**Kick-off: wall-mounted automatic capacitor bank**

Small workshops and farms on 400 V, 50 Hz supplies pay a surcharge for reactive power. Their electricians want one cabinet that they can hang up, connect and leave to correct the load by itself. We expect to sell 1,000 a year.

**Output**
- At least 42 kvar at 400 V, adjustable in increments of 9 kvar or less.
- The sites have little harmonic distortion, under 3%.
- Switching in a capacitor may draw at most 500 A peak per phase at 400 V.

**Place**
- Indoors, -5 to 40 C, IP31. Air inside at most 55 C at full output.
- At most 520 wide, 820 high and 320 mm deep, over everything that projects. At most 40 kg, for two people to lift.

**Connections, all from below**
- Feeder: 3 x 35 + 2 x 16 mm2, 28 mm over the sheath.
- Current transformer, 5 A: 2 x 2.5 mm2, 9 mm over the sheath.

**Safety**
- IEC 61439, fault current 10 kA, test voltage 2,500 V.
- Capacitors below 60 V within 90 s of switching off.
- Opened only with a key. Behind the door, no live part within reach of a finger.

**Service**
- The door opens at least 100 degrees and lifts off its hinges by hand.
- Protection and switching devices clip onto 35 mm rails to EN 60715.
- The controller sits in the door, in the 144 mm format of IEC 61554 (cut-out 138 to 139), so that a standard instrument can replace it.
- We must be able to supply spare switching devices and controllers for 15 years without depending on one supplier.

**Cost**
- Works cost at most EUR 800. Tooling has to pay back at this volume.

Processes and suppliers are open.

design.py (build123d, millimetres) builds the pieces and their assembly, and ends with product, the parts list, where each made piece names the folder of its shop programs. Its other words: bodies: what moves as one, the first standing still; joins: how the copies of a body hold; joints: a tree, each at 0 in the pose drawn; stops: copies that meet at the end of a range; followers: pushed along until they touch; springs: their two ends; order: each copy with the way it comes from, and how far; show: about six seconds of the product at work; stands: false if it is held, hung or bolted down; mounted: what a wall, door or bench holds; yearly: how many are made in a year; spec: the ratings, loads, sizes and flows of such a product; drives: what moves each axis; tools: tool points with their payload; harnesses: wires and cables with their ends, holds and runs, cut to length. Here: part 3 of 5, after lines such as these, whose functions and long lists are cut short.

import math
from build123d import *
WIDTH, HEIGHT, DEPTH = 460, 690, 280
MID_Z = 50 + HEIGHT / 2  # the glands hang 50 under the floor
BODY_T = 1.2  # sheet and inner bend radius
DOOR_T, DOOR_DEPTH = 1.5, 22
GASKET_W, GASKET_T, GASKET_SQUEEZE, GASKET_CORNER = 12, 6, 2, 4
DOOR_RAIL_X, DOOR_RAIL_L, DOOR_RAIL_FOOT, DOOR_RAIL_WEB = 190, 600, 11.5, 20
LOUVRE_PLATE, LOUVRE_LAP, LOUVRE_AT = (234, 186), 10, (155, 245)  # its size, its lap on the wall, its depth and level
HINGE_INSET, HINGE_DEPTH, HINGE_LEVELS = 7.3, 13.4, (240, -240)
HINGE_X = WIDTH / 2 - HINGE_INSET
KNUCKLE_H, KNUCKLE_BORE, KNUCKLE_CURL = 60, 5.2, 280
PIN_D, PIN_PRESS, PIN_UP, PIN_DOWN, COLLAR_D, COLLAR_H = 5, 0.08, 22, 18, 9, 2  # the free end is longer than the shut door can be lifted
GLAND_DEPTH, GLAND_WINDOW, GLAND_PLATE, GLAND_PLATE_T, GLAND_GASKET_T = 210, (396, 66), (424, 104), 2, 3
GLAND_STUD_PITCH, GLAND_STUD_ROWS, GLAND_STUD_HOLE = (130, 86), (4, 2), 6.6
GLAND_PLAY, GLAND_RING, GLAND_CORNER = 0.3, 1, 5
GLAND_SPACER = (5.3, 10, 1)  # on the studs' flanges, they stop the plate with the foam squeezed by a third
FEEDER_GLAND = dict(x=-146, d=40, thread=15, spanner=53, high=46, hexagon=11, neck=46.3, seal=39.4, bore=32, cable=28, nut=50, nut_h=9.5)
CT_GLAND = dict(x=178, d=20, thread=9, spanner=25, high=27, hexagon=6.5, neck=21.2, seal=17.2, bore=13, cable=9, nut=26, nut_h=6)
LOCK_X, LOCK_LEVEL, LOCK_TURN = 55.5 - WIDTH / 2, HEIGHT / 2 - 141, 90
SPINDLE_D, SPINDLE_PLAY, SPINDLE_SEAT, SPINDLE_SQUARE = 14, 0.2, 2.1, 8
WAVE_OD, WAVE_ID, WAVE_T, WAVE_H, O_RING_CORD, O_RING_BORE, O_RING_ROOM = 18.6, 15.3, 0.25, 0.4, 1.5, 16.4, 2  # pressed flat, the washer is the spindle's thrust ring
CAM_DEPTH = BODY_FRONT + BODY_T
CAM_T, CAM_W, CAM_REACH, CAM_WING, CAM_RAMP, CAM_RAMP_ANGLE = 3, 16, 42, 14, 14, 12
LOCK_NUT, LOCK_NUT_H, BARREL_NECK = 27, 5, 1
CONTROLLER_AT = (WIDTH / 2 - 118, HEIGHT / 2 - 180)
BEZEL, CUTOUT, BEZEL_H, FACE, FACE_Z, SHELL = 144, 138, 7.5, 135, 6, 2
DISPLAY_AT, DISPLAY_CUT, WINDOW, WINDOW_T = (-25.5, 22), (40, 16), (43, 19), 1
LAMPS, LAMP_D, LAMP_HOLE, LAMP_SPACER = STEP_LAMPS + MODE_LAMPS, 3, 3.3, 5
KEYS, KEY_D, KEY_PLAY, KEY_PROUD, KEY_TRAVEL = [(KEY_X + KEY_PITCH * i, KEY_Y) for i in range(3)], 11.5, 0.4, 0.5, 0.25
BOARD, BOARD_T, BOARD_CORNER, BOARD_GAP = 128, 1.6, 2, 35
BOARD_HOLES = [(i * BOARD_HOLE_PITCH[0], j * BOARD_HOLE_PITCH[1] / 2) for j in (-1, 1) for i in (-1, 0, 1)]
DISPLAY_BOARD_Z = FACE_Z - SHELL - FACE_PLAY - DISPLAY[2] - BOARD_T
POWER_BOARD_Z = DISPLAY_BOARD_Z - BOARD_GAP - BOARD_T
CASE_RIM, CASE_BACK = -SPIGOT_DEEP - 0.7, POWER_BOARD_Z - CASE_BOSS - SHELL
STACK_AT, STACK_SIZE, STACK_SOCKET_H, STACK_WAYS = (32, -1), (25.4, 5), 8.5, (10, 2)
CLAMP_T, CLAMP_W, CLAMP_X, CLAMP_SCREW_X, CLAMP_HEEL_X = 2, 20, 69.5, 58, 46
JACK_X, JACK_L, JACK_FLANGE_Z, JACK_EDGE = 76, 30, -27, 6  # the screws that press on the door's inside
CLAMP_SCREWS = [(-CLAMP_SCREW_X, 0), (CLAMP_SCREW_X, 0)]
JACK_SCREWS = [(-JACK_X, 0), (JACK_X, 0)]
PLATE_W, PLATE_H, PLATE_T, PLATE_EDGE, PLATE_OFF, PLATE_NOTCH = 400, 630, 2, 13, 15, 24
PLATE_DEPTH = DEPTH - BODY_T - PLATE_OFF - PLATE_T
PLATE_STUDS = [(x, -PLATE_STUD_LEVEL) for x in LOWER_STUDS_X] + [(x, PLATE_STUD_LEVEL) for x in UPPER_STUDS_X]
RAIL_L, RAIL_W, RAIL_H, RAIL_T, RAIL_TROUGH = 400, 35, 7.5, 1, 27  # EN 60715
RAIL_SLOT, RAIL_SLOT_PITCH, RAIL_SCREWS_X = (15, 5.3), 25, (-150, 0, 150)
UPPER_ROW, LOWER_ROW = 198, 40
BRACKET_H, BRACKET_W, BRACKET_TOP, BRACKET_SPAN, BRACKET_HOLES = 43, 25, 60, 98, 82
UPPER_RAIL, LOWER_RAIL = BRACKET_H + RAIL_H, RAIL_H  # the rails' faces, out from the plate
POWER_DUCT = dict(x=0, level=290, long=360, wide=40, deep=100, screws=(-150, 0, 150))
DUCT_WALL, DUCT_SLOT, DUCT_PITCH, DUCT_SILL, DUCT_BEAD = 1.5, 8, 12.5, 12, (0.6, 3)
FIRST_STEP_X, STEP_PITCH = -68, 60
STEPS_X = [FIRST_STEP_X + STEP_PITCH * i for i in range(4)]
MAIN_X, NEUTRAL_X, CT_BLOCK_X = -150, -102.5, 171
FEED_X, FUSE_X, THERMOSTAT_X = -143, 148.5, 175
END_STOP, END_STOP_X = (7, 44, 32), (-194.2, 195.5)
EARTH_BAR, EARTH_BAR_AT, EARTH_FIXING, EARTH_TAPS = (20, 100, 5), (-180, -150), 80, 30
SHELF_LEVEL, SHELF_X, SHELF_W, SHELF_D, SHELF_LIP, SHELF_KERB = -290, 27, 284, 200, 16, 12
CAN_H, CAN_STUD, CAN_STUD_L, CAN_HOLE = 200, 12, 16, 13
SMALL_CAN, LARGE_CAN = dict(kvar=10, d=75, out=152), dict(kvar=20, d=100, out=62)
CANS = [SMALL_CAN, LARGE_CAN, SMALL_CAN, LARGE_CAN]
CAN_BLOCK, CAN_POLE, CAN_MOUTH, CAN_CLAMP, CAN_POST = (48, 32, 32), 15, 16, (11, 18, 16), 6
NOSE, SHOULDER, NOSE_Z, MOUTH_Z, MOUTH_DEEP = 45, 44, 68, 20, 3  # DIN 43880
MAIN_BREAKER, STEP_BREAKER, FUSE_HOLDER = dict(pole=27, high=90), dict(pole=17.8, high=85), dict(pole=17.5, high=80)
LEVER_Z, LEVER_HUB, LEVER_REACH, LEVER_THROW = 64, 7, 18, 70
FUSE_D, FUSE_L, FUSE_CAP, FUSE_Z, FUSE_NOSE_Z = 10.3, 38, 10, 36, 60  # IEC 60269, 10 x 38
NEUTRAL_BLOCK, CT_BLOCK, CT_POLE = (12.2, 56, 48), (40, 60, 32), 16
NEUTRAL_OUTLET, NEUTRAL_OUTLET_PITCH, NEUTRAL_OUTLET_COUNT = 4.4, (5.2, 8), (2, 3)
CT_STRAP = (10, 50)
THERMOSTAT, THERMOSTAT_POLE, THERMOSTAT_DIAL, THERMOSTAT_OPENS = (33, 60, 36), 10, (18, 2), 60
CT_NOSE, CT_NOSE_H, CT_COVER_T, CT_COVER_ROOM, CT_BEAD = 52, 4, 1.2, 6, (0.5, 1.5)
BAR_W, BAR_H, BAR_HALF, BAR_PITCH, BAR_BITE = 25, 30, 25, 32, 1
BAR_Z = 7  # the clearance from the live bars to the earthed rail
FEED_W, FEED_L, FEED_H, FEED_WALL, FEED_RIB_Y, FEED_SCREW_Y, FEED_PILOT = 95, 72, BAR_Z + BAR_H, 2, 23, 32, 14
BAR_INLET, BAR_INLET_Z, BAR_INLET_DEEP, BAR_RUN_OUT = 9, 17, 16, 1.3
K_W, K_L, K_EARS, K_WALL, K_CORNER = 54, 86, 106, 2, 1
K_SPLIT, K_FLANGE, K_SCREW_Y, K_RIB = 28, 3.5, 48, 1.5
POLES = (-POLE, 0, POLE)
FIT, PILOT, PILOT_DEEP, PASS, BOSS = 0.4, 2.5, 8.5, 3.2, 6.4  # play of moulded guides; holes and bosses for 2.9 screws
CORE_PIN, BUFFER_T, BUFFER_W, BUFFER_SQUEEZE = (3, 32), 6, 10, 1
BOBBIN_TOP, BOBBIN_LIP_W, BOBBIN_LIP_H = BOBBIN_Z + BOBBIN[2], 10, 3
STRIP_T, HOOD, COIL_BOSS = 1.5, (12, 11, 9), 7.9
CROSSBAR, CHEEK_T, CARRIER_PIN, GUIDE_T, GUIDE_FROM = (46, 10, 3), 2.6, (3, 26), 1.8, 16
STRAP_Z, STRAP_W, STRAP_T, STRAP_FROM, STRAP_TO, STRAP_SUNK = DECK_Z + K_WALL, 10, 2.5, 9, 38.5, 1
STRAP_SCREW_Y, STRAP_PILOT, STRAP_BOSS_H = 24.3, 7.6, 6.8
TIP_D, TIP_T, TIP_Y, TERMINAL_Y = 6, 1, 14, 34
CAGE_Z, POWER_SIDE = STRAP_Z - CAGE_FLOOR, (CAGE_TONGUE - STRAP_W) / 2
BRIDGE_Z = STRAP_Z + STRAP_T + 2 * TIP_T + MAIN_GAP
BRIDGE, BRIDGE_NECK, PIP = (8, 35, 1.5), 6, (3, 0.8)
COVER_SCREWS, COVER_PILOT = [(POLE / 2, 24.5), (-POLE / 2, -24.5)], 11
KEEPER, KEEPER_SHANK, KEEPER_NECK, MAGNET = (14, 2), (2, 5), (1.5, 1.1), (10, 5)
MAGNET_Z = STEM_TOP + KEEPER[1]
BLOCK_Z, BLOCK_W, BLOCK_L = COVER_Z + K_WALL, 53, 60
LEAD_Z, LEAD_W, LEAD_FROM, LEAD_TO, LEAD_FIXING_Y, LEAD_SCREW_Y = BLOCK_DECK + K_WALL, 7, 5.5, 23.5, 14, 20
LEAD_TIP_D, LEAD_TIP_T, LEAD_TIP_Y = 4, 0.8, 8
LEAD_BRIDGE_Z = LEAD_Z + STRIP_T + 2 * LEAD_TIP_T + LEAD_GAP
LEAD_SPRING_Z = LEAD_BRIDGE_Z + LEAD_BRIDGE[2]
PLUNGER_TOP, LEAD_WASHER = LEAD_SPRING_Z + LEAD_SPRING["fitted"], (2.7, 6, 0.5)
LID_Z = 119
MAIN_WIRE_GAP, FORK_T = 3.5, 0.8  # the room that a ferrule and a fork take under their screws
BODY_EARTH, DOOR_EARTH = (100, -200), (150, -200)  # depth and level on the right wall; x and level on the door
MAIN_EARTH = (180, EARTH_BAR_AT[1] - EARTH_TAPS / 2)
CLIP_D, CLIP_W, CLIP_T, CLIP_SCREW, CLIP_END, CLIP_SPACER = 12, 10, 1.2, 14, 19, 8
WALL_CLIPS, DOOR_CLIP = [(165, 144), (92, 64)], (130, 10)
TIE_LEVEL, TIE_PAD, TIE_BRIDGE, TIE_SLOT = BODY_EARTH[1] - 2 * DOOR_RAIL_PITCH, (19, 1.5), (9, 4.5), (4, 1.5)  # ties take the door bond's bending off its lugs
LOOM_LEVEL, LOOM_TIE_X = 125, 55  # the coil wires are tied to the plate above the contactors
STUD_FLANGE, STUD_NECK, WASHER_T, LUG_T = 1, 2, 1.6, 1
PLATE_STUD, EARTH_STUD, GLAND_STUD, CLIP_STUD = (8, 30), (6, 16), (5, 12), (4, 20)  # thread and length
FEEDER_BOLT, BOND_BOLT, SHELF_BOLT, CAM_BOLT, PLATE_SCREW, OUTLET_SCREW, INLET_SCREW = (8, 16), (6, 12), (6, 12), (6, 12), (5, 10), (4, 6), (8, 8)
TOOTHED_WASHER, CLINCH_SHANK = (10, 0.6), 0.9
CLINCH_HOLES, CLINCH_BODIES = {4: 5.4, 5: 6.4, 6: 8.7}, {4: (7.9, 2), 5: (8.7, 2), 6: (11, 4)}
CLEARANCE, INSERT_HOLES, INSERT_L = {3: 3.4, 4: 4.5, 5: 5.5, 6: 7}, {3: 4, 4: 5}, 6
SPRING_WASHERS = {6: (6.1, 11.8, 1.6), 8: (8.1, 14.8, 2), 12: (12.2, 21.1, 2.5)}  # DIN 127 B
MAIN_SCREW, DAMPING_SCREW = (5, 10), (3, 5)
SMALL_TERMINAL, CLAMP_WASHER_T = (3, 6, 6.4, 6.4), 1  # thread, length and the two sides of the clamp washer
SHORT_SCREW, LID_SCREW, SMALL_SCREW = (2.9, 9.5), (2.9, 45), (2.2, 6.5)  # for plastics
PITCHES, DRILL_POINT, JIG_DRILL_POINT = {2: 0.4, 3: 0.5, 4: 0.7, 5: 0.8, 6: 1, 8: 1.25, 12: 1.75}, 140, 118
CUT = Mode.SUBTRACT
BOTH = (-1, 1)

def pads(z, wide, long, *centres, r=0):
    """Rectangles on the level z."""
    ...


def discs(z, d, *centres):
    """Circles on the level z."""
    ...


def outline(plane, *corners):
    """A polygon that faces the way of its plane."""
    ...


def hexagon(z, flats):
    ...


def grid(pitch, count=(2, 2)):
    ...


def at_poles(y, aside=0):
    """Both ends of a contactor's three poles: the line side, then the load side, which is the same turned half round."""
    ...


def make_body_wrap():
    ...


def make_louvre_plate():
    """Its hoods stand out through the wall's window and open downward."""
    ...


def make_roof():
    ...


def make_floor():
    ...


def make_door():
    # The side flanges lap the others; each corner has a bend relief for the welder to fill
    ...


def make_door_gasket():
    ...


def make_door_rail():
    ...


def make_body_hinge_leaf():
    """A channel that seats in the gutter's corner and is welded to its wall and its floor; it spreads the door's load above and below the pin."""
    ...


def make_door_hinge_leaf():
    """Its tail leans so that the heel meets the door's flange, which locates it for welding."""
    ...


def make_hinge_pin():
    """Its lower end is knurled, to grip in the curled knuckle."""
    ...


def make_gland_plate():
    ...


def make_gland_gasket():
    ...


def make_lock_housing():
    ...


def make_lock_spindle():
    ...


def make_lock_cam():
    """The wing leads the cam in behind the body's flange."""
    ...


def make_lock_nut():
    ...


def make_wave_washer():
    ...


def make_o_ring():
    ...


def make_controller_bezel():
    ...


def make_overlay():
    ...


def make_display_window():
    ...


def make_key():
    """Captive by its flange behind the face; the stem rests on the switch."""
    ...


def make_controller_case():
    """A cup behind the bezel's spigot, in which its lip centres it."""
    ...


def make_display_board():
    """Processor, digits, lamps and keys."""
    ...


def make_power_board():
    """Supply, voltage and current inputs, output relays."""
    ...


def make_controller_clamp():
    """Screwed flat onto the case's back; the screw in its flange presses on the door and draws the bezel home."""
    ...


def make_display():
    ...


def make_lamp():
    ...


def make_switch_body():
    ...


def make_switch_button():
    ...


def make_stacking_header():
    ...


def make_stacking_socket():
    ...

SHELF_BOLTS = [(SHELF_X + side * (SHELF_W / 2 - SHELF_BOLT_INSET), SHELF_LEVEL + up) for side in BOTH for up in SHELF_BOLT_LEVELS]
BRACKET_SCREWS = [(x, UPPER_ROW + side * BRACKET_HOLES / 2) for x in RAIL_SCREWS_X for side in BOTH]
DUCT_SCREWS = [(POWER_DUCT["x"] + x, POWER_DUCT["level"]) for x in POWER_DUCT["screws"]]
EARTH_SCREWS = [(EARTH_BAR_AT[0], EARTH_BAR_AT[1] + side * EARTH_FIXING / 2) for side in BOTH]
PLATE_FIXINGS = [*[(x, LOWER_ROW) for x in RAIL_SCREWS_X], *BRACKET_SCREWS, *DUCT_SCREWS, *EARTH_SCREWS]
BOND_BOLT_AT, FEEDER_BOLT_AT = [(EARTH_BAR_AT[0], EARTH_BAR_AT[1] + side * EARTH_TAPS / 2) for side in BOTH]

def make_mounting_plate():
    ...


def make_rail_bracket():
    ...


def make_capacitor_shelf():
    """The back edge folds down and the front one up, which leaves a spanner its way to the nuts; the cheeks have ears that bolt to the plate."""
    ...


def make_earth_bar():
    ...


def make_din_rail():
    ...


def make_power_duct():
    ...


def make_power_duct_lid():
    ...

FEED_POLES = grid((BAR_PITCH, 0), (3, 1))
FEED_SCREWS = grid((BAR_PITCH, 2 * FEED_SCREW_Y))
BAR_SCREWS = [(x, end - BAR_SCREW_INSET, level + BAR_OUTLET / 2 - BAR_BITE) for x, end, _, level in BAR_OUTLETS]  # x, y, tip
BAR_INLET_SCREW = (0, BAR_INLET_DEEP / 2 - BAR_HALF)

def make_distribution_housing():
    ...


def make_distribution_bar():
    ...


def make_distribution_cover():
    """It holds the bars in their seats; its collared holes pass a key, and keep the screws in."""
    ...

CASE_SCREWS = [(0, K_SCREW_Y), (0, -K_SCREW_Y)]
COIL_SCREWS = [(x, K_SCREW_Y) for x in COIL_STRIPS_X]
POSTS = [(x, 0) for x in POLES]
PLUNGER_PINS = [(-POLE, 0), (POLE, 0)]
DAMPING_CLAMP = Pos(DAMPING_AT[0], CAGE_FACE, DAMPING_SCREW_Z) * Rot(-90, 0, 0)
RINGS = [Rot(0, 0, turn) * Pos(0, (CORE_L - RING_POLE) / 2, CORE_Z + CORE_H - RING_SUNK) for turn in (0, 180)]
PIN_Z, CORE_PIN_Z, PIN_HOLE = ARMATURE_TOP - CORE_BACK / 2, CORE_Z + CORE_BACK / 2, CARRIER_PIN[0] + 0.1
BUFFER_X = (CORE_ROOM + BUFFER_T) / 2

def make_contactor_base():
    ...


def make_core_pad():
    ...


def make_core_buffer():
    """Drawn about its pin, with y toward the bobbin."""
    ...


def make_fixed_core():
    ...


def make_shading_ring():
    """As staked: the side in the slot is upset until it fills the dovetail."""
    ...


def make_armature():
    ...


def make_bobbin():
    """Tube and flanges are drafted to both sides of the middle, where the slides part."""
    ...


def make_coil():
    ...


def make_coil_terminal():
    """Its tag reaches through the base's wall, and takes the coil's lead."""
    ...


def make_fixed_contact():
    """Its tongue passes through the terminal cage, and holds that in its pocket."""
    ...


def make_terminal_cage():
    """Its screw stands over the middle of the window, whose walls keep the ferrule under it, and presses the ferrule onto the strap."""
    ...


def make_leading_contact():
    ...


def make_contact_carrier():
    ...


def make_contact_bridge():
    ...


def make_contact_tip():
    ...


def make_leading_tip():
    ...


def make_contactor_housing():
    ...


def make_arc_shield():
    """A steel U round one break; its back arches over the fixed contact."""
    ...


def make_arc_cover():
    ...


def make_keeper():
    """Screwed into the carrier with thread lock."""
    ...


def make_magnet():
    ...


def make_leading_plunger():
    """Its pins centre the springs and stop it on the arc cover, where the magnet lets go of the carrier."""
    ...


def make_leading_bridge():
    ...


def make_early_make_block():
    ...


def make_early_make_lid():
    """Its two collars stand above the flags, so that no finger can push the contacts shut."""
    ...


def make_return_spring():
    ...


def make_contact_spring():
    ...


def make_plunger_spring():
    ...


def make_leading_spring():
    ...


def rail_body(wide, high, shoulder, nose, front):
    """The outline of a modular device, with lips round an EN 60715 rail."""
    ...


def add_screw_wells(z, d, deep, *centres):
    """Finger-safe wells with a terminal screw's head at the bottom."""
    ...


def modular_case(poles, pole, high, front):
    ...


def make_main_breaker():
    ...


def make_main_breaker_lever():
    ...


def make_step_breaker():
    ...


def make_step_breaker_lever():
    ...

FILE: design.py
def make_fuse_holder():
    with BuildPart() as holder:
        add(modular_case(1, **FUSE_HOLDER, front=FUSE_NOSE_Z))
        extrude(pads(FUSE_Z, FUSE_D + 2, FUSE_L + 1.2), amount=FUSE_NOSE_Z, mode=CUT)
        with Locations((0, 0, FUSE_Z)):
            Cylinder(FUSE_D / 2, FUSE_L + 1.2, rotation=(90, 0, 0), mode=CUT)
    return holder.part


def make_fuse_carrier():
    with BuildPart() as carrier:
        extrude(pads(FUSE_Z, FUSE_D + 1.8, FUSE_L + 1), amount=FUSE_NOSE_Z - FUSE_Z)
        extrude(pads(FUSE_NOSE_Z, FUSE_HOLDER["pole"] - 2, NOSE - 2, r=1), amount=2)
        extrude(pads(FUSE_NOSE_Z, FUSE_HOLDER["pole"] - 2, 4, (0, NOSE / 2 - 5)), amount=7)
        with Locations((0, 0, FUSE_Z)):
            Cylinder(FUSE_D / 2, FUSE_L + 0.2, rotation=(90, 0, 0), mode=CUT)
    return carrier.part


def make_control_fuse():
    with BuildPart() as fuse:
        Cylinder(FUSE_D / 2 - 0.3, FUSE_L)
        for side in BOTH:
            extrude(discs(side * FUSE_L / 2, FUSE_D), amount=-side * FUSE_CAP)
    return fuse.part


THERMOSTAT_POLES = grid((THERMOSTAT_POLE, 0), (2, 1))


def make_thermostat():
    wide, high, deep = THERMOSTAT
    with BuildPart() as thermostat:
        add(rail_body(wide, high, 0.9 * deep, high / 2, deep))
        extrude(discs(deep, THERMOSTAT_DIAL[0]), amount=THERMOSTAT_DIAL[1])
        extrude(pads(deep + THERMOSTAT_DIAL[1], 1, THERMOSTAT_DIAL[0] / 2), amount=-1, mode=CUT)
        extrude(pads(MOUTH_Z, 6, 2 * MOUTH_DEEP, *[(x, -high / 2) for x, _ in THERMOSTAT_POLES]), amount=3, both=True, mode=CUT)
        add_screw_wells(0.9 * deep, 6, 6, *[(x, 8 - high / 2) for x, _ in THERMOSTAT_POLES])
    return thermostat.part


NEUTRAL_OUTLETS = [(x, MOUTH_Z + z) for x, z in grid(NEUTRAL_OUTLET_PITCH, NEUTRAL_OUTLET_COUNT)]


def make_neutral_terminal():
    """The feeder's neutral comes in below; above, each wire that leaves has a clamp of its own."""
    wide, high, deep = NEUTRAL_BLOCK
    with BuildPart() as terminal:
        add(rail_body(wide, high, 0.75 * deep, 0.7 * high, deep))
        extrude(pads(MOUTH_Z, 8, 2 * MOUTH_DEEP, (0, -high / 2)), amount=5, both=True, mode=CUT)
        add_screw_wells(deep, 7, 10, (0, -0.2 * high))
        with BuildSketch(Plane.XZ.offset(-high / 2)):
            with Locations(*NEUTRAL_OUTLETS):
                Circle(NEUTRAL_OUTLET / 2)
        extrude(amount=MOUTH_DEEP, mode=CUT)
        extrude(pads(deep, 3, 2, *[(x, z / 2) for x, z in NEUTRAL_OUTLETS]), amount=-2, mode=CUT)  # the release buttons
    return terminal.part


CT_POLES, CT_SCREWS, CT_PARKED = grid((CT_POLE, 0), (2, 1)), grid((0, CT_BLOCK[1] - 20), (1, 2)), grid((CT_BLOCK[0] - 5.6, 0), (2, 1))


def make_ct_terminal_block():
    wide, high, deep = CT_BLOCK
    with BuildPart() as block:
        add(rail_body(wide, high, deep - CT_NOSE_H, CT_NOSE, deep))
        extrude(pads(deep - CT_NOSE_H, wide, 2 * CT_BEAD[0], *grid((0, CT_NOSE), (1, 2))), amount=CT_BEAD[1], mode=CUT)
        extrude(pads(MOUTH_Z - 4, CT_POLE - 3, high, *CT_POLES), amount=deep, mode=CUT)
        extrude(discs(MOUTH_Z - 4, 4, *[(x, y) for x, _ in CT_POLES for _, y in CT_SCREWS]), amount=-8, mode=CUT)
        extrude(discs(deep, 3, *CT_PARKED), amount=-18, mode=CUT)
    return block.part


def make_ct_terminal_cover():
    """Its two beads snap under the block's nose."""
    wide, foot, high = CT_BLOCK[0], CT_BLOCK[2] - CT_NOSE_H, CT_NOSE_H + CT_COVER_ROOM
    with BuildPart() as cover:
        extrude(pads(foot, wide, CT_NOSE + 2 * CT_COVER_T), amount=high + CT_COVER_T)
        fillet(cover.edges().group_by(Axis.Z)[-1].filter_by(Axis.X), CT_COVER_T)
        extrude(pads(foot, wide, CT_NOSE - 2 * CT_BEAD[0]), amount=high, mode=CUT)
        chamfer(cover.edges().group_by(Axis.Z)[0].filter_by(Axis.X).sort_by(Axis.Y)[1:3], CT_BEAD[0])
        extrude(pads(foot + CT_BEAD[1], wide, CT_NOSE), amount=high - CT_BEAD[1], mode=CUT)
    return cover.part


def make_ct_terminal_strap():
    with BuildPart() as strap:
        extrude(pads(MOUTH_Z - 4, *CT_STRAP), amount=2)
        extrude(discs(MOUTH_Z + 2, 4, *CT_SCREWS), amount=-12)
        with Locations(*[(x, y, MOUTH_Z + 2) for x, y in CT_SCREWS]):
            add(pan_head(8, 3.1))
    return strap.part


def make_ct_shorting_bar():
    """Its two screws are parked at the ends; run into the middle holes, they short the transformer."""
    with BuildPart() as bar:
        extrude(pads(CT_BLOCK[2], CT_BLOCK[0], 9), amount=1.5)
        extrude(discs(CT_BLOCK[2], 3.4, *CT_POLES), amount=1.5, mode=CUT)
        extrude(discs(CT_BLOCK[2], 3, *CT_PARKED), amount=-16)
        with Locations(*[(x, y, CT_BLOCK[2] + 1.5) for x, y in CT_PARKED]):
            add(pan_head(5.6, 2.4))
    return bar.part


def make_end_stop():
    wide, high, deep = END_STOP
    with BuildPart() as stop:
        add(rail_body(wide, high, deep / 2, high / 2, deep))
        extrude(discs(deep, 4.5), amount=-8, mode=CUT)
    return stop.part


CAN_TERMINALS = [(i * CAN_POLE, MOUTH_DEEP + (CAN_CLAMP[1] - CAN_BLOCK[1]) / 2) for i in (-1, 0, 1)]
CAN_CLAMP_TOP = CAN_MOUTH + CAN_CLAMP[2] / 2


def capacitor_can(d, **_):
    with BuildPart() as can:
        extrude(discs(0, d), amount=CAN_H)
        fillet(can.edges().group_by(Axis.Z)[0], 3)
        with Locations((0, 0, CAN_H)):  # the rolled seam of the lid
            Torus(d / 2 - 0.5, 2)
        with Locations((0, 0, CAN_H - 14)):  # the fold that opens under pressure
            Torus(d / 2 + 0.5, 2, mode=CUT)
        extrude(discs(0, CAN_STUD), amount=-CAN_STUD_L)
        extrude(discs(CAN_H, CAN_POST, *CAN_TERMINALS), amount=CAN_MOUTH)  # insulating bushings in the lid carry the three screw clamps
        extrude(pads(CAN_H + CAN_CLAMP_TOP, *CAN_CLAMP[:2], *CAN_TERMINALS), amount=-CAN_CLAMP[2])
        add([Pos(x, y, CAN_H + CAN_CLAMP_TOP) * pan_head(7, 3) for x, y in CAN_TERMINALS])
    return can.part


def make_small_capacitor():
    return capacitor_can(**SMALL_CAN)


def make_large_capacitor():
    return capacitor_can(**LARGE_CAN)


def make_capacitor_terminals():
    """The finger-safe block over the clamps."""
    with BuildPart() as block:
        extrude(pads(0, *CAN_BLOCK[:2], r=3), amount=CAN_BLOCK[2])
        extrude(pads(0, *CAN_CLAMP[:2], *CAN_TERMINALS), amount=CAN_CLAMP_TOP, mode=CUT)
        extrude(pads(CAN_MOUTH, 9, 2 * MOUTH_DEEP, *[(x, -CAN_BLOCK[1] / 2) for x, _ in CAN_TERMINALS]), amount=5, both=True, mode=CUT)
        extrude(discs(CAN_CLAMP_TOP, 8, *CAN_TERMINALS), amount=CAN_BLOCK[2], mode=CUT)
        extrude(pads(CAN_BLOCK[2], 1.5, CAN_BLOCK[1], *grid((CAN_POLE, 0), (2, 1))), amount=-6, mode=CUT)
    return block.part


def make_discharge_resistor():
    with BuildPart() as resistor:
        extrude(pads(CAN_MOUTH - 6, CAN_BLOCK[0] - 8, 9, (0, CAN_BLOCK[1] / 2 + 4.5)), amount=18)
    return resistor.part


def gland_body(d, thread, spanner, high, hexagon, neck, seal, bore, **_):
    with BuildPart() as body:
        with Locations((0, 0, GLAND_RING)):
            add(hex_head(spanner, hexagon - GLAND_RING))
        extrude(discs(GLAND_RING, d), amount=-thread)
        extrude(discs(hexagon, neck), amount=0.66 * high - hexagon)
        extrude(discs(hexagon, seal), amount=high, mode=CUT)
        extrude(discs(hexagon, bore + 0.8), amount=-high, mode=CUT)
    return body.part


def gland_seal(high, hexagon, seal, bore, cable, **_):
    """Squeezed onto its cable by the dome nut."""
    with BuildPart() as insert:
        revolve(outline(Plane.XZ, (cable / 2, hexagon), (seal / 2 - 0.05, hexagon), (seal / 2 - 0.05, 0.7 * high), (bore / 2 + 0.6, 0.93 * high), (cable / 2, 0.93 * high)), Axis.Z)
    return insert.part


def gland_dome(spanner, high, hexagon, neck, seal, bore, **_):
    low, mouth = hexagon + 1, bore / 2 + 0.7
    with BuildPart() as nut:
        extrude(discs(low, 0.96 * spanner), amount=high - low)
        fillet(nut.edges().group_by(Axis.Z)[-1], 0.48 * spanner - mouth - 0.5)
        with Locations((0, 0, low)):
            add(hex_head(spanner, 0.64 * high - low))
        revolve(outline(Plane.XZ, (0, low), (neck / 2, low), (neck / 2, 0.67 * high), (seal / 2, 0.7 * high + 0.1), (mouth, 0.93 * high), (mouth, high), (0, high)), Axis.Z, mode=CUT)
    return nut.part


def gland_ring(d, spanner, **_):
    return washer(d + 0.2, spanner, GLAND_RING)


def gland_locknut(d, nut, nut_h, **_):
    return hex_nut(d, nut, nut_h)


def make_loom_clip():
    r = CLIP_D / 2 + CLIP_T
    with BuildPart() as clip:
        with BuildSketch(Plane.XZ):
            Rectangle(CLIP_END, 2 * CLIP_T + 0.2, align=(Align.MIN, Align.MIN))
            with Locations((0, r)):
                Circle(r)
                Circle(CLIP_D / 2, mode=CUT)
            with Locations((0, CLIP_T)):
                Rectangle(CLIP_END, 0.2, align=(Align.MIN, Align.MIN), mode=CUT)
        extrude(amount=CLIP_W / 2, both=True)
        extrude(discs(0, 4.4, (CLIP_SCREW, 0)), amount=3 * CLIP_T, mode=CUT)
    return clip.part


def make_tie_mount():
    with BuildPart() as mount:
        for wide, high in (TIE_PAD, TIE_BRIDGE):
            extrude(pads(0, wide, wide, r=1), amount=high)
        extrude(pads(TIE_PAD[1], TIE_PAD[0], TIE_SLOT[0]), amount=TIE_SLOT[1], mode=CUT)
    return mount.part


# ======== Fasteners


def pan_head(d, high):
    with BuildPart() as head:
        extrude(discs(0, d), amount=high)
        fillet(head.edges().group_by(Axis.Z)[-1], 0.5 * high)
        extrude(pads(high, 0.5 * d, 0.12 * d) + pads(high, 0.12 * d, 0.5 * d), amount=-0.55 * high, mode=CUT)
    return head.part


def pan_screw(d, long):
    """ISO 7045."""
    with BuildPart() as screw:
        extrude(discs(0, d), amount=-long)
        chamfer(screw.edges().group_by(Axis.Z)[0], 0.12 * d)
        add(pan_head(*{3: (5.6, 2.4), 4: (8, 3.1), 5: (9.5, 3.7)}[d]))
    return screw.part


def combination_screw(d, long):
    # A pan screw with a captive toothed washer, drawn from the face that bears; the teeth are left off
    with BuildPart() as screw:
        add(Pos(0, 0, TOOTHED_WASHER[1]) * pan_screw(d, long))
        extrude(discs(0, TOOTHED_WASHER[0]), amount=TOOTHED_WASHER[1])
    return screw.part


def tapping_screw(d, long):
    with BuildPart() as screw:
        revolve(outline(Plane.XZ, (0, 0), (d / 2, 0), (d / 2, 0.8 * d - long), (0.1 * d, -long), (0, -long)), Axis.Z)
        add(pan_head(1.9 * d, 0.83 * d))
    return screw.part


def terminal_screw(d, long, wide, deep):
    """A pan screw with a captive clamp washer."""
    with BuildPart() as screw:
        add(pan_screw(d, long))
        extrude(pads(0, wide, deep, r=0.5), amount=-CLAMP_WASHER_T)
    return screw.part


def set_screw(d, long):
    """ISO 4026."""
    with BuildPart() as screw:
        extrude(discs(0, d), amount=-long)
        chamfer(screw.edges().group_by(Axis.Z)[0], min(0.6, 0.12 * d))
        extrude(hexagon(0, d / 2), amount=-0.39 * long, mode=CUT)
    return screw.part


def hex_head(flats, high):
    with BuildPart() as head:
        extrude(discs(0, 1.16 * flats), amount=high)
        chamfer(head.edges().filter_by(GeomType.CIRCLE), 0.06 * flats)
        extrude(hexagon(0, flats), amount=high, mode=Mode.INTERSECT)
    return head.part


def hex_bolt(d, long):
    """ISO 4017."""
    with BuildPart() as bolt:
        extrude(discs(0, d), amount=-long)
        chamfer(bolt.edges().group_by(Axis.Z)[0], 0.6)
        add(hex_head(*{6: (10, 4), 8: (13, 5.3)}[d]))
    return bolt.part


def hex_nut(d, flats, high):
    with BuildPart() as nut:
        add(hex_head(flats, high))
        extrude(discs(0, d), amount=high, mode=CUT)
    return nut.part


def insert_nut(d, flats, thread, high):
    """ISO 10511, with a nylon ring in its crown."""
    with BuildPart() as nut:
        extrude(discs(0, flats - FIT), amount=high)
        chamfer(nut.edges().group_by(Axis.Z)[-1], 0.5)
        add(hex_head(flats, thread))
        extrude(discs(0, d), amount=high, mode=CUT)
    return nut.part


def flange_nut(d):
    # DIN 6923; the teeth under the flange are left off
    flats, flange, edge = {5: (8, 11.8, 1), 6: (10, 14.2, 1.1), 8: (13, 17.9, 1.2)}[d]
    with BuildPart() as nut:
        add(hex_head(flats, d))
        revolve(outline(Plane.XZ, (0, 0), (flange / 2, 0), (flange / 2, edge), (0.48 * flats, edge + 0.22 * (flange - flats)), (0, 2 * edge)), Axis.Z)
        extrude(discs(0, d), amount=d, mode=CUT)
    return nut.part


def washer_stack(d):
    return WASHER_T + SPRING_WASHERS[d][2]


def combination_bolt(d, long):
    """A hexagon bolt with a captive spring washer and plain washer, drawn from the face that bears."""
    with BuildPart() as bolt:
        add(Pos(0, 0, washer_stack(d)) * hex_bolt(d, long))
        extrude(discs(0, SPRING_WASHERS[d][1]), amount=washer_stack(d))
        extrude(discs(0, 2 * d), amount=WASHER_T)
    return bolt.part


def washer(bore, outside, thick):
    with BuildPart() as ring:
        extrude(discs(0, outside), amount=thick)
        extrude(discs(0, bore), amount=thick, mode=CUT)
    return ring.part


def straight_pin(d, long):
    # A grooved pin's grooves are left off
    with BuildPart() as pin:
        extrude(discs(0, d), amount=long)
        chamfer(pin.edges().filter_by(GeomType.CIRCLE), 0.1 * d)
    return pin.part


def clinch_nut(d):
    with BuildPart() as nut:
        add(washer(d, *CLINCH_BODIES[d]))
        add(washer(d, CLINCH_HOLES[d], -CLINCH_SHANK))
    return nut.part


def weld_stud(d, long):
    """ISO 13918 PT: a flange, a plain neck and the rolled thread."""
    with BuildPart() as stud:
        extrude(discs(0, {4: 5.5, 5: 6.5, 6: 7.5, 8: 9}[d]), amount=STUD_FLANGE)
        chamfer(stud.edges().group_by(Axis.Z)[-1], STUD_FLANGE / 4)
        extrude(discs(0, d - 0.66 * PITCHES[d]), amount=STUD_NECK)
        extrude(discs(STUD_NECK, d), amount=long - STUD_NECK)
        chamfer(stud.edges().group_by(Axis.Z)[-1], 0.6 * PITCHES[d])
    return stud.part


def make_board_standoff():
    with BuildPart() as standoff:
        extrude(hexagon(0, 5.5), amount=BOARD_GAP)
        extrude(discs(0, 3), amount=-6)
        extrude(discs(BOARD_GAP, 3), amount=-7, mode=CUT)
    return standoff.part


# ======== Places


def at(x, level, depth):
    """A place in the cabinet, facing the front."""
    return Location((x, depth, MID_Z + level), (90, 0, 0))


def on_plate(x, level, out=0):
    return at(x, level, PLATE_DEPTH - out)


def on_wall(side, depth, level):
    """A place inside a side wall, facing inward, with y up."""
    return at(side * (WIDTH / 2 - BODY_T), level, depth) * Rot(0, -90 * side, 0)

def spots(z, centres, turn=Rot(0, 0, 0)):
    return [Pos(x, y, z) * turn for x, y in centres]


def each(units, *places):
    """The same places in every one of these units."""
    return [unit * place for unit in units for place in places]


def pole_ends(z):
    return [Pos(x, 0, z) * Rot(0, 0, turn) for turn in (0, 180) for x in POLES]


OVER = Rot(0, 180, 0)
CABINET = at(0, 0, 0)
HINGES = [Pos(HINGE_X, HINGE_DEPTH, MID_Z + level) for level in HINGE_LEVELS]
LOCKS = [at(LOCK_X, level, 0) for level in (LOCK_LEVEL, -LOCK_LEVEL)]
CONTROLLER = at(*CONTROLLER_AT, 0)
UNDERSIDE = Location((0, GLAND_DEPTH, MID_Z - HEIGHT / 2), (180, 0, 0))
GLAND_FACE = STUD_FLANGE + GLAND_SPACER[2] + GLAND_PLATE_T
FEEDER_ENTRY, CT_ENTRY = (UNDERSIDE * Pos(gland["x"], 0, GLAND_FACE) for gland in (FEEDER_GLAND, CT_GLAND))
GLAND_STUDS = each([UNDERSIDE], *spots(0, grid(GLAND_STUD_PITCH, GLAND_STUD_ROWS)))
EARTH_STUDS = [on_wall(-1, *MAIN_EARTH), on_wall(1, *BODY_EARTH), at(*DOOR_EARTH, DOOR_T) * OVER]
CLIP_STUDS = [*[on_wall(1, *spot) * Rot(0, 0, turn) for spot, turn in zip(WALL_CLIPS, (90, 0))], at(*DOOR_CLIP, DOOR_T) * OVER]
CLIPS = each(CLIP_STUDS, Pos(-CLIP_SCREW, 0, STUD_FLANGE + CLIP_SPACER))
TIE_MOUNTS = [on_wall(1, BODY_EARTH[0], TIE_LEVEL), *[on_plate(x + LOOM_TIE_X, LOOM_LEVEL) * Rot(0, 0, 90) for x in [FIRST_STEP_X - STEP_PITCH, *STEPS_X]]]
FEEDER_LUG, BOND_LUG = (on_plate(*bolt, EARTH_BAR[2] + LUG_T) for bolt in (FEEDER_BOLT_AT, BOND_BOLT_AT))
RAILS = [on_plate(0, UPPER_ROW, BRACKET_H), on_plate(0, LOWER_ROW)]
POWER_WAY = on_plate(POWER_DUCT["x"], POWER_DUCT["level"])
MAIN, NEUTRAL, CT_TERMINALS = (on_plate(x, LOWER_ROW, LOWER_RAIL) for x in (MAIN_X, NEUTRAL_X, CT_BLOCK_X))
FEED, FUSE, HEAT_GUARD = (on_plate(x, UPPER_ROW, UPPER_RAIL) for x in (FEED_X, FUSE_X, THERMOSTAT_X))
BARS = each([FEED], *spots(BAR_Z, FEED_POLES))
BREAKERS = [on_plate(x, UPPER_ROW, UPPER_RAIL) for x in STEPS_X]
CONTACTORS = [on_plate(x, LOWER_ROW, LOWER_RAIL) for x in STEPS_X]
CAGES = each(CONTACTORS, *pole_ends(0))
END_STOPS = [rail * Pos(x, 0, RAIL_H) for rail in RAILS for x in END_STOP_X]
LEVER_ON = Pos(0, 0, LEVER_Z) * Rot(-LEVER_THROW / 2, 0, 0)
CAPACITORS = [Location((x, PLATE_DEPTH - can["out"], MID_Z + SHELF_LEVEL), (0, 0, 180 if can is SMALL_CAN else 0)) for x, can in zip(STEPS_X, CANS)]
CAN_LIDS = each(CAPACITORS, Pos(0, 0, CAN_H))
DISPLAY_TOP = DISPLAY_BOARD_Z + BOARD_T
PLATE_SCREWS = [*[on_plate(*spot, PLATE_T) for spot in BRACKET_SCREWS], *[rail * Pos(x, 0, RAIL_T) for rail in RAILS for x in RAIL_SCREWS_X],
                *[on_plate(*spot, DUCT_WALL) for spot in DUCT_SCREWS], *[on_plate(*spot, EARTH_BAR[2]) for spot in EARTH_SCREWS]]


def copies(piece, places):
    return [place * piece for place in places]


if __name__ == "__main__":
    key, step_breaker, step_lever = make_key(), make_step_breaker(), make_step_breaker_lever()
    assembly = Compound(children=[
        CABINET * make_body_wrap(),  # Body wrap-1
        CABINET * make_roof(),  # Roof-1
        CABINET * make_floor(),  # Floor-1
        on_wall(1, *LOUVRE_AT) * Pos(0, 0, BODY_T) * OVER * make_louvre_plate(),  # Louvre plate-1
        *copies(make_body_hinge_leaf(), each(HINGES, Pos(0, 0, -KNUCKLE_H))),  # Body hinge leaf
        *copies(make_hinge_pin(), HINGES),  # Hinge pin
        *copies(weld_stud(*PLATE_STUD), [at(*spot, DEPTH - BODY_T) for spot in PLATE_STUDS]),  # Plate stud
        *copies(weld_stud(*EARTH_STUD), EARTH_STUDS),  # Earth stud
        *copies(washer(6.4, 12, WASHER_T), each(EARTH_STUDS, Pos(0, 0, STUD_FLANGE))),  # Earth washer
        *copies(flange_nut(6), each(EARTH_STUDS, Pos(0, 0, STUD_FLANGE + WASHER_T + LUG_T))),  # Earth nut
        *copies(weld_stud(*CLIP_STUD), CLIP_STUDS),  # Clip stud
        *copies(washer(4.2, 8, CLIP_SPACER), each(CLIP_STUDS, Pos(0, 0, STUD_FLANGE))),  # Clip spacer
        *copies(make_loom_clip(), CLIPS),  # Loom clip
        *copies(insert_nut(4, 7, 3.2, 5), each(CLIP_STUDS, Pos(0, 0, STUD_FLANGE + CLIP_SPACER + 2 * CLIP_T + 0.2))),  # Clip nut
        *copies(make_tie_mount(), TIE_MOUNTS),  # Tie mount
        *copies(weld_stud(*GLAND_STUD), GLAND_STUDS),  # Gland plate stud
        *copies(washer(*GLAND_SPACER), each(GLAND_STUDS, Pos(0, 0, STUD_FLANGE))),  # Gland plate spacer
        UNDERSIDE * make_gland_gasket(),  # Gland gasket-1
        UNDERSIDE * Pos(0, 0, GLAND_FACE - GLAND_PLATE_T) * make_gland_plate(),  # Gland plate-1
        *copies(flange_nut(5), each(GLAND_STUDS, Pos(0, 0, GLAND_FACE))),  # Gland plate nut
        FEEDER_ENTRY * gland_body(**FEEDER_GLAND),  # Feeder gland body-1
        FEEDER_ENTRY * gland_seal(**FEEDER_GLAND),  # Feeder gland seal-1
        FEEDER_ENTRY * gland_ring(**FEEDER_GLAND),  # Feeder gland ring-1
        FEEDER_ENTRY * gland_dome(**FEEDER_GLAND),  # Feeder gland dome nut-1
        FEEDER_ENTRY * Pos(0, 0, -GLAND_PLATE_T) * OVER * gland_locknut(**FEEDER_GLAND),  # Feeder gland locknut-1
        CT_ENTRY * gland_body(**CT_GLAND),  # CT gland body-1
        CT_ENTRY * gland_seal(**CT_GLAND),  # CT gland seal-1
        CT_ENTRY * gland_ring(**CT_GLAND),  # CT gland ring-1
        CT_ENTRY * gland_dome(**CT_GLAND),  # CT gland dome nut-1
        CT_ENTRY * Pos(0, 0, -GLAND_PLATE_T) * OVER * gland_locknut(**CT_GLAND),  # CT gland locknut-1

        CABINET * make_door(),  # Door-1
        at(0, 0, DOOR_T + GASKET_T) * make_door_gasket(),  # Door gasket-1
        at(DOOR_RAIL_X, 0, DOOR_T) * make_door_rail(),  # Door rail-1
        *copies(make_door_hinge_leaf(), each(HINGES, Pos(0, 0, COLLAR_H) * Rot(0, 0, 90))),  # Door hinge leaf
        *copies(make_lock_housing(), LOCKS),  # Lock housing
        *copies(make_lock_nut(), each(LOCKS, Pos(0, 0, -DOOR_T - LOCK_NUT_H))),  # Lock nut
        *copies(make_o_ring(), each(LOCKS, Pos(0, 0, SPINDLE_SEAT - O_RING_ROOM + O_RING_CORD / 2))),  # Lock O-ring
        *copies(make_wave_washer(), each(LOCKS, Pos(0, 0, SPINDLE_SEAT))),  # Wave washer
        *copies(make_lock_spindle(), LOCKS),  # Lock spindle
        *copies(make_lock_cam(), each(LOCKS, Pos(0, 0, -CAM_DEPTH))),  # Lock cam
        *copies(combination_bolt(*CAM_BOLT), each(LOCKS, Pos(0, 0, -CAM_DEPTH - CAM_T) * OVER)),  # Cam bolt

        CONTROLLER * make_controller_bezel(),  # Controller bezel-1
        CONTROLLER * Pos(0, 0, FACE_Z) * make_overlay(),  # Overlay-1
        CONTROLLER * Pos(*DISPLAY_AT, FACE_Z - WINDOW_T) * make_display_window(),  # Display window-1
        CONTROLLER * Pos(*KEYS[0]) * key,  # Set key-1
        *copies(key, each([CONTROLLER], *spots(0, KEYS[1:]))),  # Arrow key
        *copies(washer(3, INSERT_HOLES[3], -INSERT_L), each([CONTROLLER], *spots(DISPLAY_TOP, BOARD_HOLES, OVER))),  # Bezel insert
        CONTROLLER * Pos(0, 0, DISPLAY_BOARD_Z) * make_display_board(),  # Display board-1
        CONTROLLER * Pos(*DISPLAY_AT, DISPLAY_TOP) * make_display(),  # Display-1
        *copies(make_lamp(), each([CONTROLLER], *spots(DISPLAY_TOP, LAMPS))),  # Lamp
        *copies(make_switch_body(), each([CONTROLLER], *spots(DISPLAY_TOP, KEYS))),  # Key switch
        *copies(make_switch_button(), each([CONTROLLER], *spots(DISPLAY_TOP, KEYS))),  # Key switch button
        CONTROLLER * Pos(*STACK_AT, DISPLAY_BOARD_Z) * OVER * make_stacking_header(),  # Stacking header-1
        *copies(make_board_standoff(), each([CONTROLLER], *spots(DISPLAY_BOARD_Z, BOARD_HOLES, OVER))),  # Board standoff
        CONTROLLER * Pos(0, 0, POWER_BOARD_Z) * make_power_board(),  # Power board-1
        CONTROLLER * Pos(*STACK_AT, POWER_BOARD_Z + BOARD_T) * make_stacking_socket(),  # Stacking socket-1
        CONTROLLER * make_controller_case(),  # Controller case-1
        *copies(pan_screw(3, 8), each([CONTROLLER], *spots(POWER_BOARD_Z - SHELL, BOARD_HOLES, OVER))),  # Case screw
        *copies(washer(4, INSERT_HOLES[4], -INSERT_L), each([CONTROLLER], *spots(CASE_BACK, CLAMP_SCREWS, OVER))),  # Case insert
        *copies(make_controller_clamp(), each([CONTROLLER], Rot(0, 0, 180), Rot(0, 0, 0))),  # Controller clamp
        *copies(clinch_nut(4), each([CONTROLLER], *spots(JACK_FLANGE_Z + CLAMP_T / 2, JACK_SCREWS))),  # Jack nut
        *copies(pan_screw(4, 8), each([CONTROLLER], *spots(CASE_BACK - CLAMP_T, CLAMP_SCREWS, OVER))),  # Clamp screw
        *copies(pan_screw(4, JACK_L), each([CONTROLLER], *spots(-DOOR_T - JACK_L, JACK_SCREWS, OVER))),  # Jack screw

        on_plate(0, 0) * make_mounting_plate(),  # Mounting plate-1
        *copies(flange_nut(8), [on_plate(*spot, -PLATE_T) * OVER for spot in PLATE_STUDS]),  # Plate nut
        *copies(flange_nut(8), [on_plate(*spot) for spot in PLATE_STUDS]),  # Plate nut
        *copies(make_rail_bracket(), [on_plate(x, UPPER_ROW) for x in RAIL_SCREWS_X]),  # Rail bracket
        *copies(clinch_nut(5), [on_plate(*spot, -PLATE_T) * OVER for spot in PLATE_FIXINGS]),  # Fixing nut
        *copies(clinch_nut(5), [on_plate(x, UPPER_ROW, BRACKET_H - PLATE_T) * OVER for x in RAIL_SCREWS_X]),  # Bracket nut
        *copies(make_din_rail(), RAILS),  # DIN rail
        POWER_WAY * make_power_duct(),  # Power duct-1
        POWER_WAY * Pos(0, 0, POWER_DUCT["deep"]) * make_power_duct_lid(),  # Power duct lid-1
        on_plate(*EARTH_BAR_AT) * make_earth_bar(),  # Earth bar-1
        *copies(combination_screw(*PLATE_SCREW), PLATE_SCREWS),  # Plate screw
        FEEDER_LUG * combination_bolt(*FEEDER_BOLT),  # Feeder earth bolt-1
        BOND_LUG * combination_bolt(*BOND_BOLT),  # Bond bolt-1
        on_plate(SHELF_X, SHELF_LEVEL) * make_capacitor_shelf(),  # Capacitor shelf-1
        *copies(clinch_nut(6), [on_plate(*spot, -PLATE_T) * OVER for spot in SHELF_BOLTS]),  # Clinch nut
        *copies(combination_bolt(*SHELF_BOLT), [on_plate(*spot, PLATE_T) for spot in SHELF_BOLTS]),  # Shelf bolt
        *copies(make_small_capacitor(), CAPACITORS[0::2]),  # Small capacitor
        *copies(make_capacitor_terminals(), CAN_LIDS[0::2]),  # Small capacitor terminals
        *copies(make_discharge_resistor(), CAN_LIDS[0::2]),  # Small capacitor resistor
        *copies(make_large_capacitor(), CAPACITORS[1::2]),  # Large capacitor
        *copies(make_capacitor_terminals(), CAN_LIDS[1::2]),  # Large capacitor terminals
        *copies(make_discharge_resistor(), CAN_LIDS[1::2]),  # Large capacitor resistor
        *copies(washer(*SPRING_WASHERS[CAN_STUD]), each(CAPACITORS, Pos(0, 0, -PLATE_T) * OVER)),  # Capacitor lock washer
        *copies(hex_nut(CAN_STUD, 18, 10.8), each(CAPACITORS, Pos(0, 0, -PLATE_T - SPRING_WASHERS[CAN_STUD][2]) * OVER)),  # Capacitor nut

        MAIN * make_main_breaker(),  # Main breaker-1
        MAIN * LEVER_ON * make_main_breaker_lever(),  # Main breaker lever-1
        *copies(step_breaker, BREAKERS[0::2]),  # Small step breaker
        *copies(step_lever, each(BREAKERS[0::2], LEVER_ON)),  # Small step breaker lever
        *copies(step_breaker, BREAKERS[1::2]),  # Large step breaker
        *copies(step_lever, each(BREAKERS[1::2], LEVER_ON)),  # Large step breaker lever
        FUSE * make_fuse_holder(),  # Fuse holder-1
        FUSE * make_fuse_carrier(),  # Fuse carrier-1
        FUSE * Pos(0, 0, FUSE_Z) * Rot(90, 0, 0) * make_control_fuse(),  # Control fuse-1
        HEAT_GUARD * make_thermostat(),  # Thermostat-1
        NEUTRAL * make_neutral_terminal(),  # Neutral terminal-1
        CT_TERMINALS * make_ct_terminal_block(),  # CT terminal block-1
        *copies(make_ct_terminal_strap(), each([CT_TERMINALS], *spots(0, CT_POLES))),  # CT terminal strap
        CT_TERMINALS * make_ct_shorting_bar(),  # CT shorting bar-1
        CT_TERMINALS * make_ct_terminal_cover(),  # CT terminal cover-1
        *copies(make_end_stop(), END_STOPS),  # End stop
        FEED * make_distribution_housing(),  # Distribution housing-1
        *copies(make_distribution_bar(), BARS),  # Distribution bar
        *copies(set_screw(*OUTLET_SCREW), each(BARS, *[Pos(x, y, tip + OUTLET_SCREW[1]) for x, y, tip in BAR_SCREWS])),  # Outlet screw
        *copies(set_screw(*INLET_SCREW), each(BARS, Pos(*BAR_INLET_SCREW, BAR_INLET_Z + BAR_INLET / 2 - BAR_BITE + INLET_SCREW[1]))),  # Inlet screw
        FEED * Pos(0, 0, FEED_H) * make_distribution_cover(),  # Distribution cover-1
        *copies(tapping_screw(*SHORT_SCREW), each([FEED], *spots(FEED_H + FEED_WALL, FEED_SCREWS))),  # Cover screw

        *copies(make_contactor_base(), CONTACTORS),  # Contactor base
        *copies(make_core_pad(), CONTACTORS),  # Core pad
        *copies(make_fixed_core(), CONTACTORS),  # Fixed core
        *copies(straight_pin(*CORE_PIN), each(CONTACTORS, Pos(-CORE_PIN[1] / 2, 0, CORE_PIN_Z) * Rot(0, 90, 0))),  # Core pin
        *copies(make_core_buffer(), each(CONTACTORS, *[Pos(side * BUFFER_X - BUFFER_T / 2, 0, CORE_PIN_Z) * Plane.YZ.location for side in BOTH])),  # Core buffer
        *copies(make_shading_ring(), each(CONTACTORS, *RINGS)),  # Shading ring
        *copies(make_bobbin(), CONTACTORS),  # Bobbin
        *copies(make_coil(), CONTACTORS),  # Coil
        *copies(make_coil_terminal(), each(CONTACTORS, *[Pos(x, 0, K_SPLIT - STRIP_T) for x, _ in COIL_SCREWS])),  # Coil terminal
        *copies(terminal_screw(*SMALL_TERMINAL), each(CONTACTORS, *spots(K_SPLIT + FORK_T + CLAMP_WASHER_T, COIL_SCREWS))),  # Coil terminal screw
        *copies(make_return_spring(), each(CONTACTORS, Pos(0, 0, BOBBIN_TOP))),  # Return spring
        *copies(make_armature(), CONTACTORS),  # Armature
        *copies(make_contact_carrier(), CONTACTORS),  # Contact carrier
        *copies(straight_pin(*CARRIER_PIN), each(CONTACTORS, Pos(-CARRIER_PIN[1] / 2, 0, PIN_Z) * Rot(0, 90, 0))),  # Carrier pin
        *copies(make_keeper(), each(CONTACTORS, Pos(0, 0, MAGNET_Z - KEEPER[1]))),  # Keeper
        *copies(make_contact_bridge(), each(CONTACTORS, *spots(BRIDGE_Z, POSTS))),  # Contact bridge
        *copies(make_contact_tip(), each(CONTACTORS, *spots(BRIDGE_Z - TIP_T, at_poles(TIP_Y)))),  # Moving tip
        *copies(make_contact_spring(), each(CONTACTORS, *spots(BRIDGE_Z + BRIDGE[2], POSTS))),  # Contact spring
        *copies(make_contactor_housing(), CONTACTORS),  # Contactor housing
        *copies(tapping_screw(*SHORT_SCREW), each(CONTACTORS, *spots(K_SPLIT + K_WALL, CASE_SCREWS))),  # Housing screw
        *copies(make_fixed_contact(), each(CONTACTORS, *pole_ends(STRAP_Z))),  # Fixed contact
        *copies(make_contact_tip(), each(CONTACTORS, *spots(STRAP_Z + STRAP_T, at_poles(TIP_Y)))),  # Fixed tip
        *copies(tapping_screw(*SHORT_SCREW), each(CONTACTORS, *spots(STRAP_Z + STRAP_T, at_poles(STRAP_SCREW_Y)))),  # Strap screw
        *copies(make_terminal_cage(), CAGES),  # Terminal cage
        *copies(set_screw(*MAIN_SCREW), each(CAGES, Pos(POWER_SIDE, TERMINAL_Y, STRAP_Z + STRAP_T + MAIN_WIRE_GAP + MAIN_SCREW[1]))),  # Main terminal screw
        *copies(set_screw(*DAMPING_SCREW), each(CAGES, DAMPING_CLAMP)),  # Damping screw
        *copies(make_arc_shield(), each(CONTACTORS, *pole_ends(STRAP_Z))),  # Arc shield
        *copies(make_arc_cover(), CONTACTORS),  # Arc cover
        *copies(make_plunger_spring(), each(CONTACTORS, *spots(BLOCK_Z - 1, PLUNGER_PINS))),  # Plunger spring
        *copies(make_leading_plunger(), CONTACTORS),  # Leading plunger
        *copies(make_magnet(), each(CONTACTORS, Pos(0, 0, MAGNET_Z))),  # Plunger magnet
        *copies(make_leading_bridge(), each(CONTACTORS, *spots(LEAD_BRIDGE_Z, POSTS))),  # Leading bridge
        *copies(make_leading_tip(), each(CONTACTORS, *spots(LEAD_BRIDGE_Z - LEAD_TIP_T, at_poles(LEAD_TIP_Y)))),  # Leading bridge tip
        *copies(make_leading_spring(), each(CONTACTORS, *spots(LEAD_SPRING_Z, POSTS))),  # Leading spring
        *copies(washer(*LEAD_WASHER), each(CONTACTORS, *spots(PLUNGER_TOP, POSTS))),  # Post washer
        *copies(tapping_screw(*SMALL_SCREW), each(CONTACTORS, *spots(PLUNGER_TOP + LEAD_WASHER[2], POSTS))),  # Post screw
        *copies(make_early_make_block(), CONTACTORS),  # Early-make block
        *copies(make_leading_contact(), each(CONTACTORS, *pole_ends(LEAD_Z))),  # Leading contact
        *copies(make_leading_tip(), each(CONTACTORS, *spots(LEAD_Z + STRIP_T, at_poles(LEAD_TIP_Y)))),  # Leading tip
        *copies(tapping_screw(*SMALL_SCREW), each(CONTACTORS, *spots(LEAD_Z + STRIP_T, at_poles(LEAD_FIXING_Y)))),  # Strip screw
        *copies(terminal_screw(*SMALL_TERMINAL), each(CONTACTORS, *spots(LEAD_Z + STRIP_T + FORK_T + CLAMP_WASHER_T, at_poles(LEAD_SCREW_Y)))),  # Leading terminal screw
        *copies(make_early_make_lid(), CONTACTORS),  # Early-make lid
        *copies(tapping_screw(*LID_SCREW), each(CONTACTORS, *spots(LID_Z + K_WALL, COVER_SCREWS))),  # Lid screw
    ])


# ======== Product

PAINT, STEEL, GALVANISED, POLYAMIDE = "#c5cbd0 paint", "steel DC01", "galvanised steel DX51D", "PA6-GF30 V0"
LIGHT, DARK, ZINC = "light grey plastic", "dark grey plastic", "zinc steel"
FRONT, BACK, ABOVE, BELOW, LEFT, RIGHT = [0, -1, 0], [0, 1, 0], [0, 0, 1], [0, 0, -1], [-1, 0, 0], [1, 0, 0]
STEPS = (1, 2, 3, 4)
SIZE = {k: ("Small" if can is SMALL_CAN else "Large", (k + 1) // 2) for k, can in zip(STEPS, CANS)}  # each step's kind and copy
KEY_CAPS = ["Set key-1", "Arrow key-1", "Arrow key-2"]


def point(place, x=0, y=0, z=0):
    return [round(v, 3) for v in (place * Pos(x, y, z)).position]


def names(piece, count, unit=1):
    """The copies of a piece in the first, second, ... unit that has so many."""
    return [f"{piece}-{(unit - 1) * count + i + 1}" for i in range(count)]


def sized(piece, k):
    return f"{SIZE[k][0]} {piece}-{SIZE[k][1]}"


def made(material, finish, *pieces, **more):
    return {name: {"folder": name.lower().replace(" ", "_").replace("-", "_"), "material": material, "finish": finish, **more} for name in pieces}


def bought(name, material, finish, grams, *threads, **more):
    return {"bought": name, "material": material, "finish": finish, "grams": grams, **({"threads": list(threads)} if threads else {}), **more}


def thread(male, d, start, end, x=0, y=0):
    return {"male": male, "d": d, "pitch": PITCHES.get(d, 1.5), "from": [x, y, start], "to": [x, y, end]}


def bought_stud(d, long, grams):
    return bought(f"weld stud M{d} x {long}, ISO 13918 PT, steel 4.8, copper plated", "mild steel S235", "copper plated steel", grams, thread(True, d, STUD_NECK, long))


def bought_flange_nut(d, grams):
    return bought(f"serrated flange nut M{d}, class 8, zinc plated, DIN 6923", "steel, class 8", ZINC, grams, thread(False, d, 0, d))


def bought_combination_bolt(d, long, grams):
    return bought(f"hexagon combination screw M{d} x {long} with captive spring and plain washer, DIN 6900", "steel", ZINC, grams, thread(True, d, 0, washer_stack(d) - long))
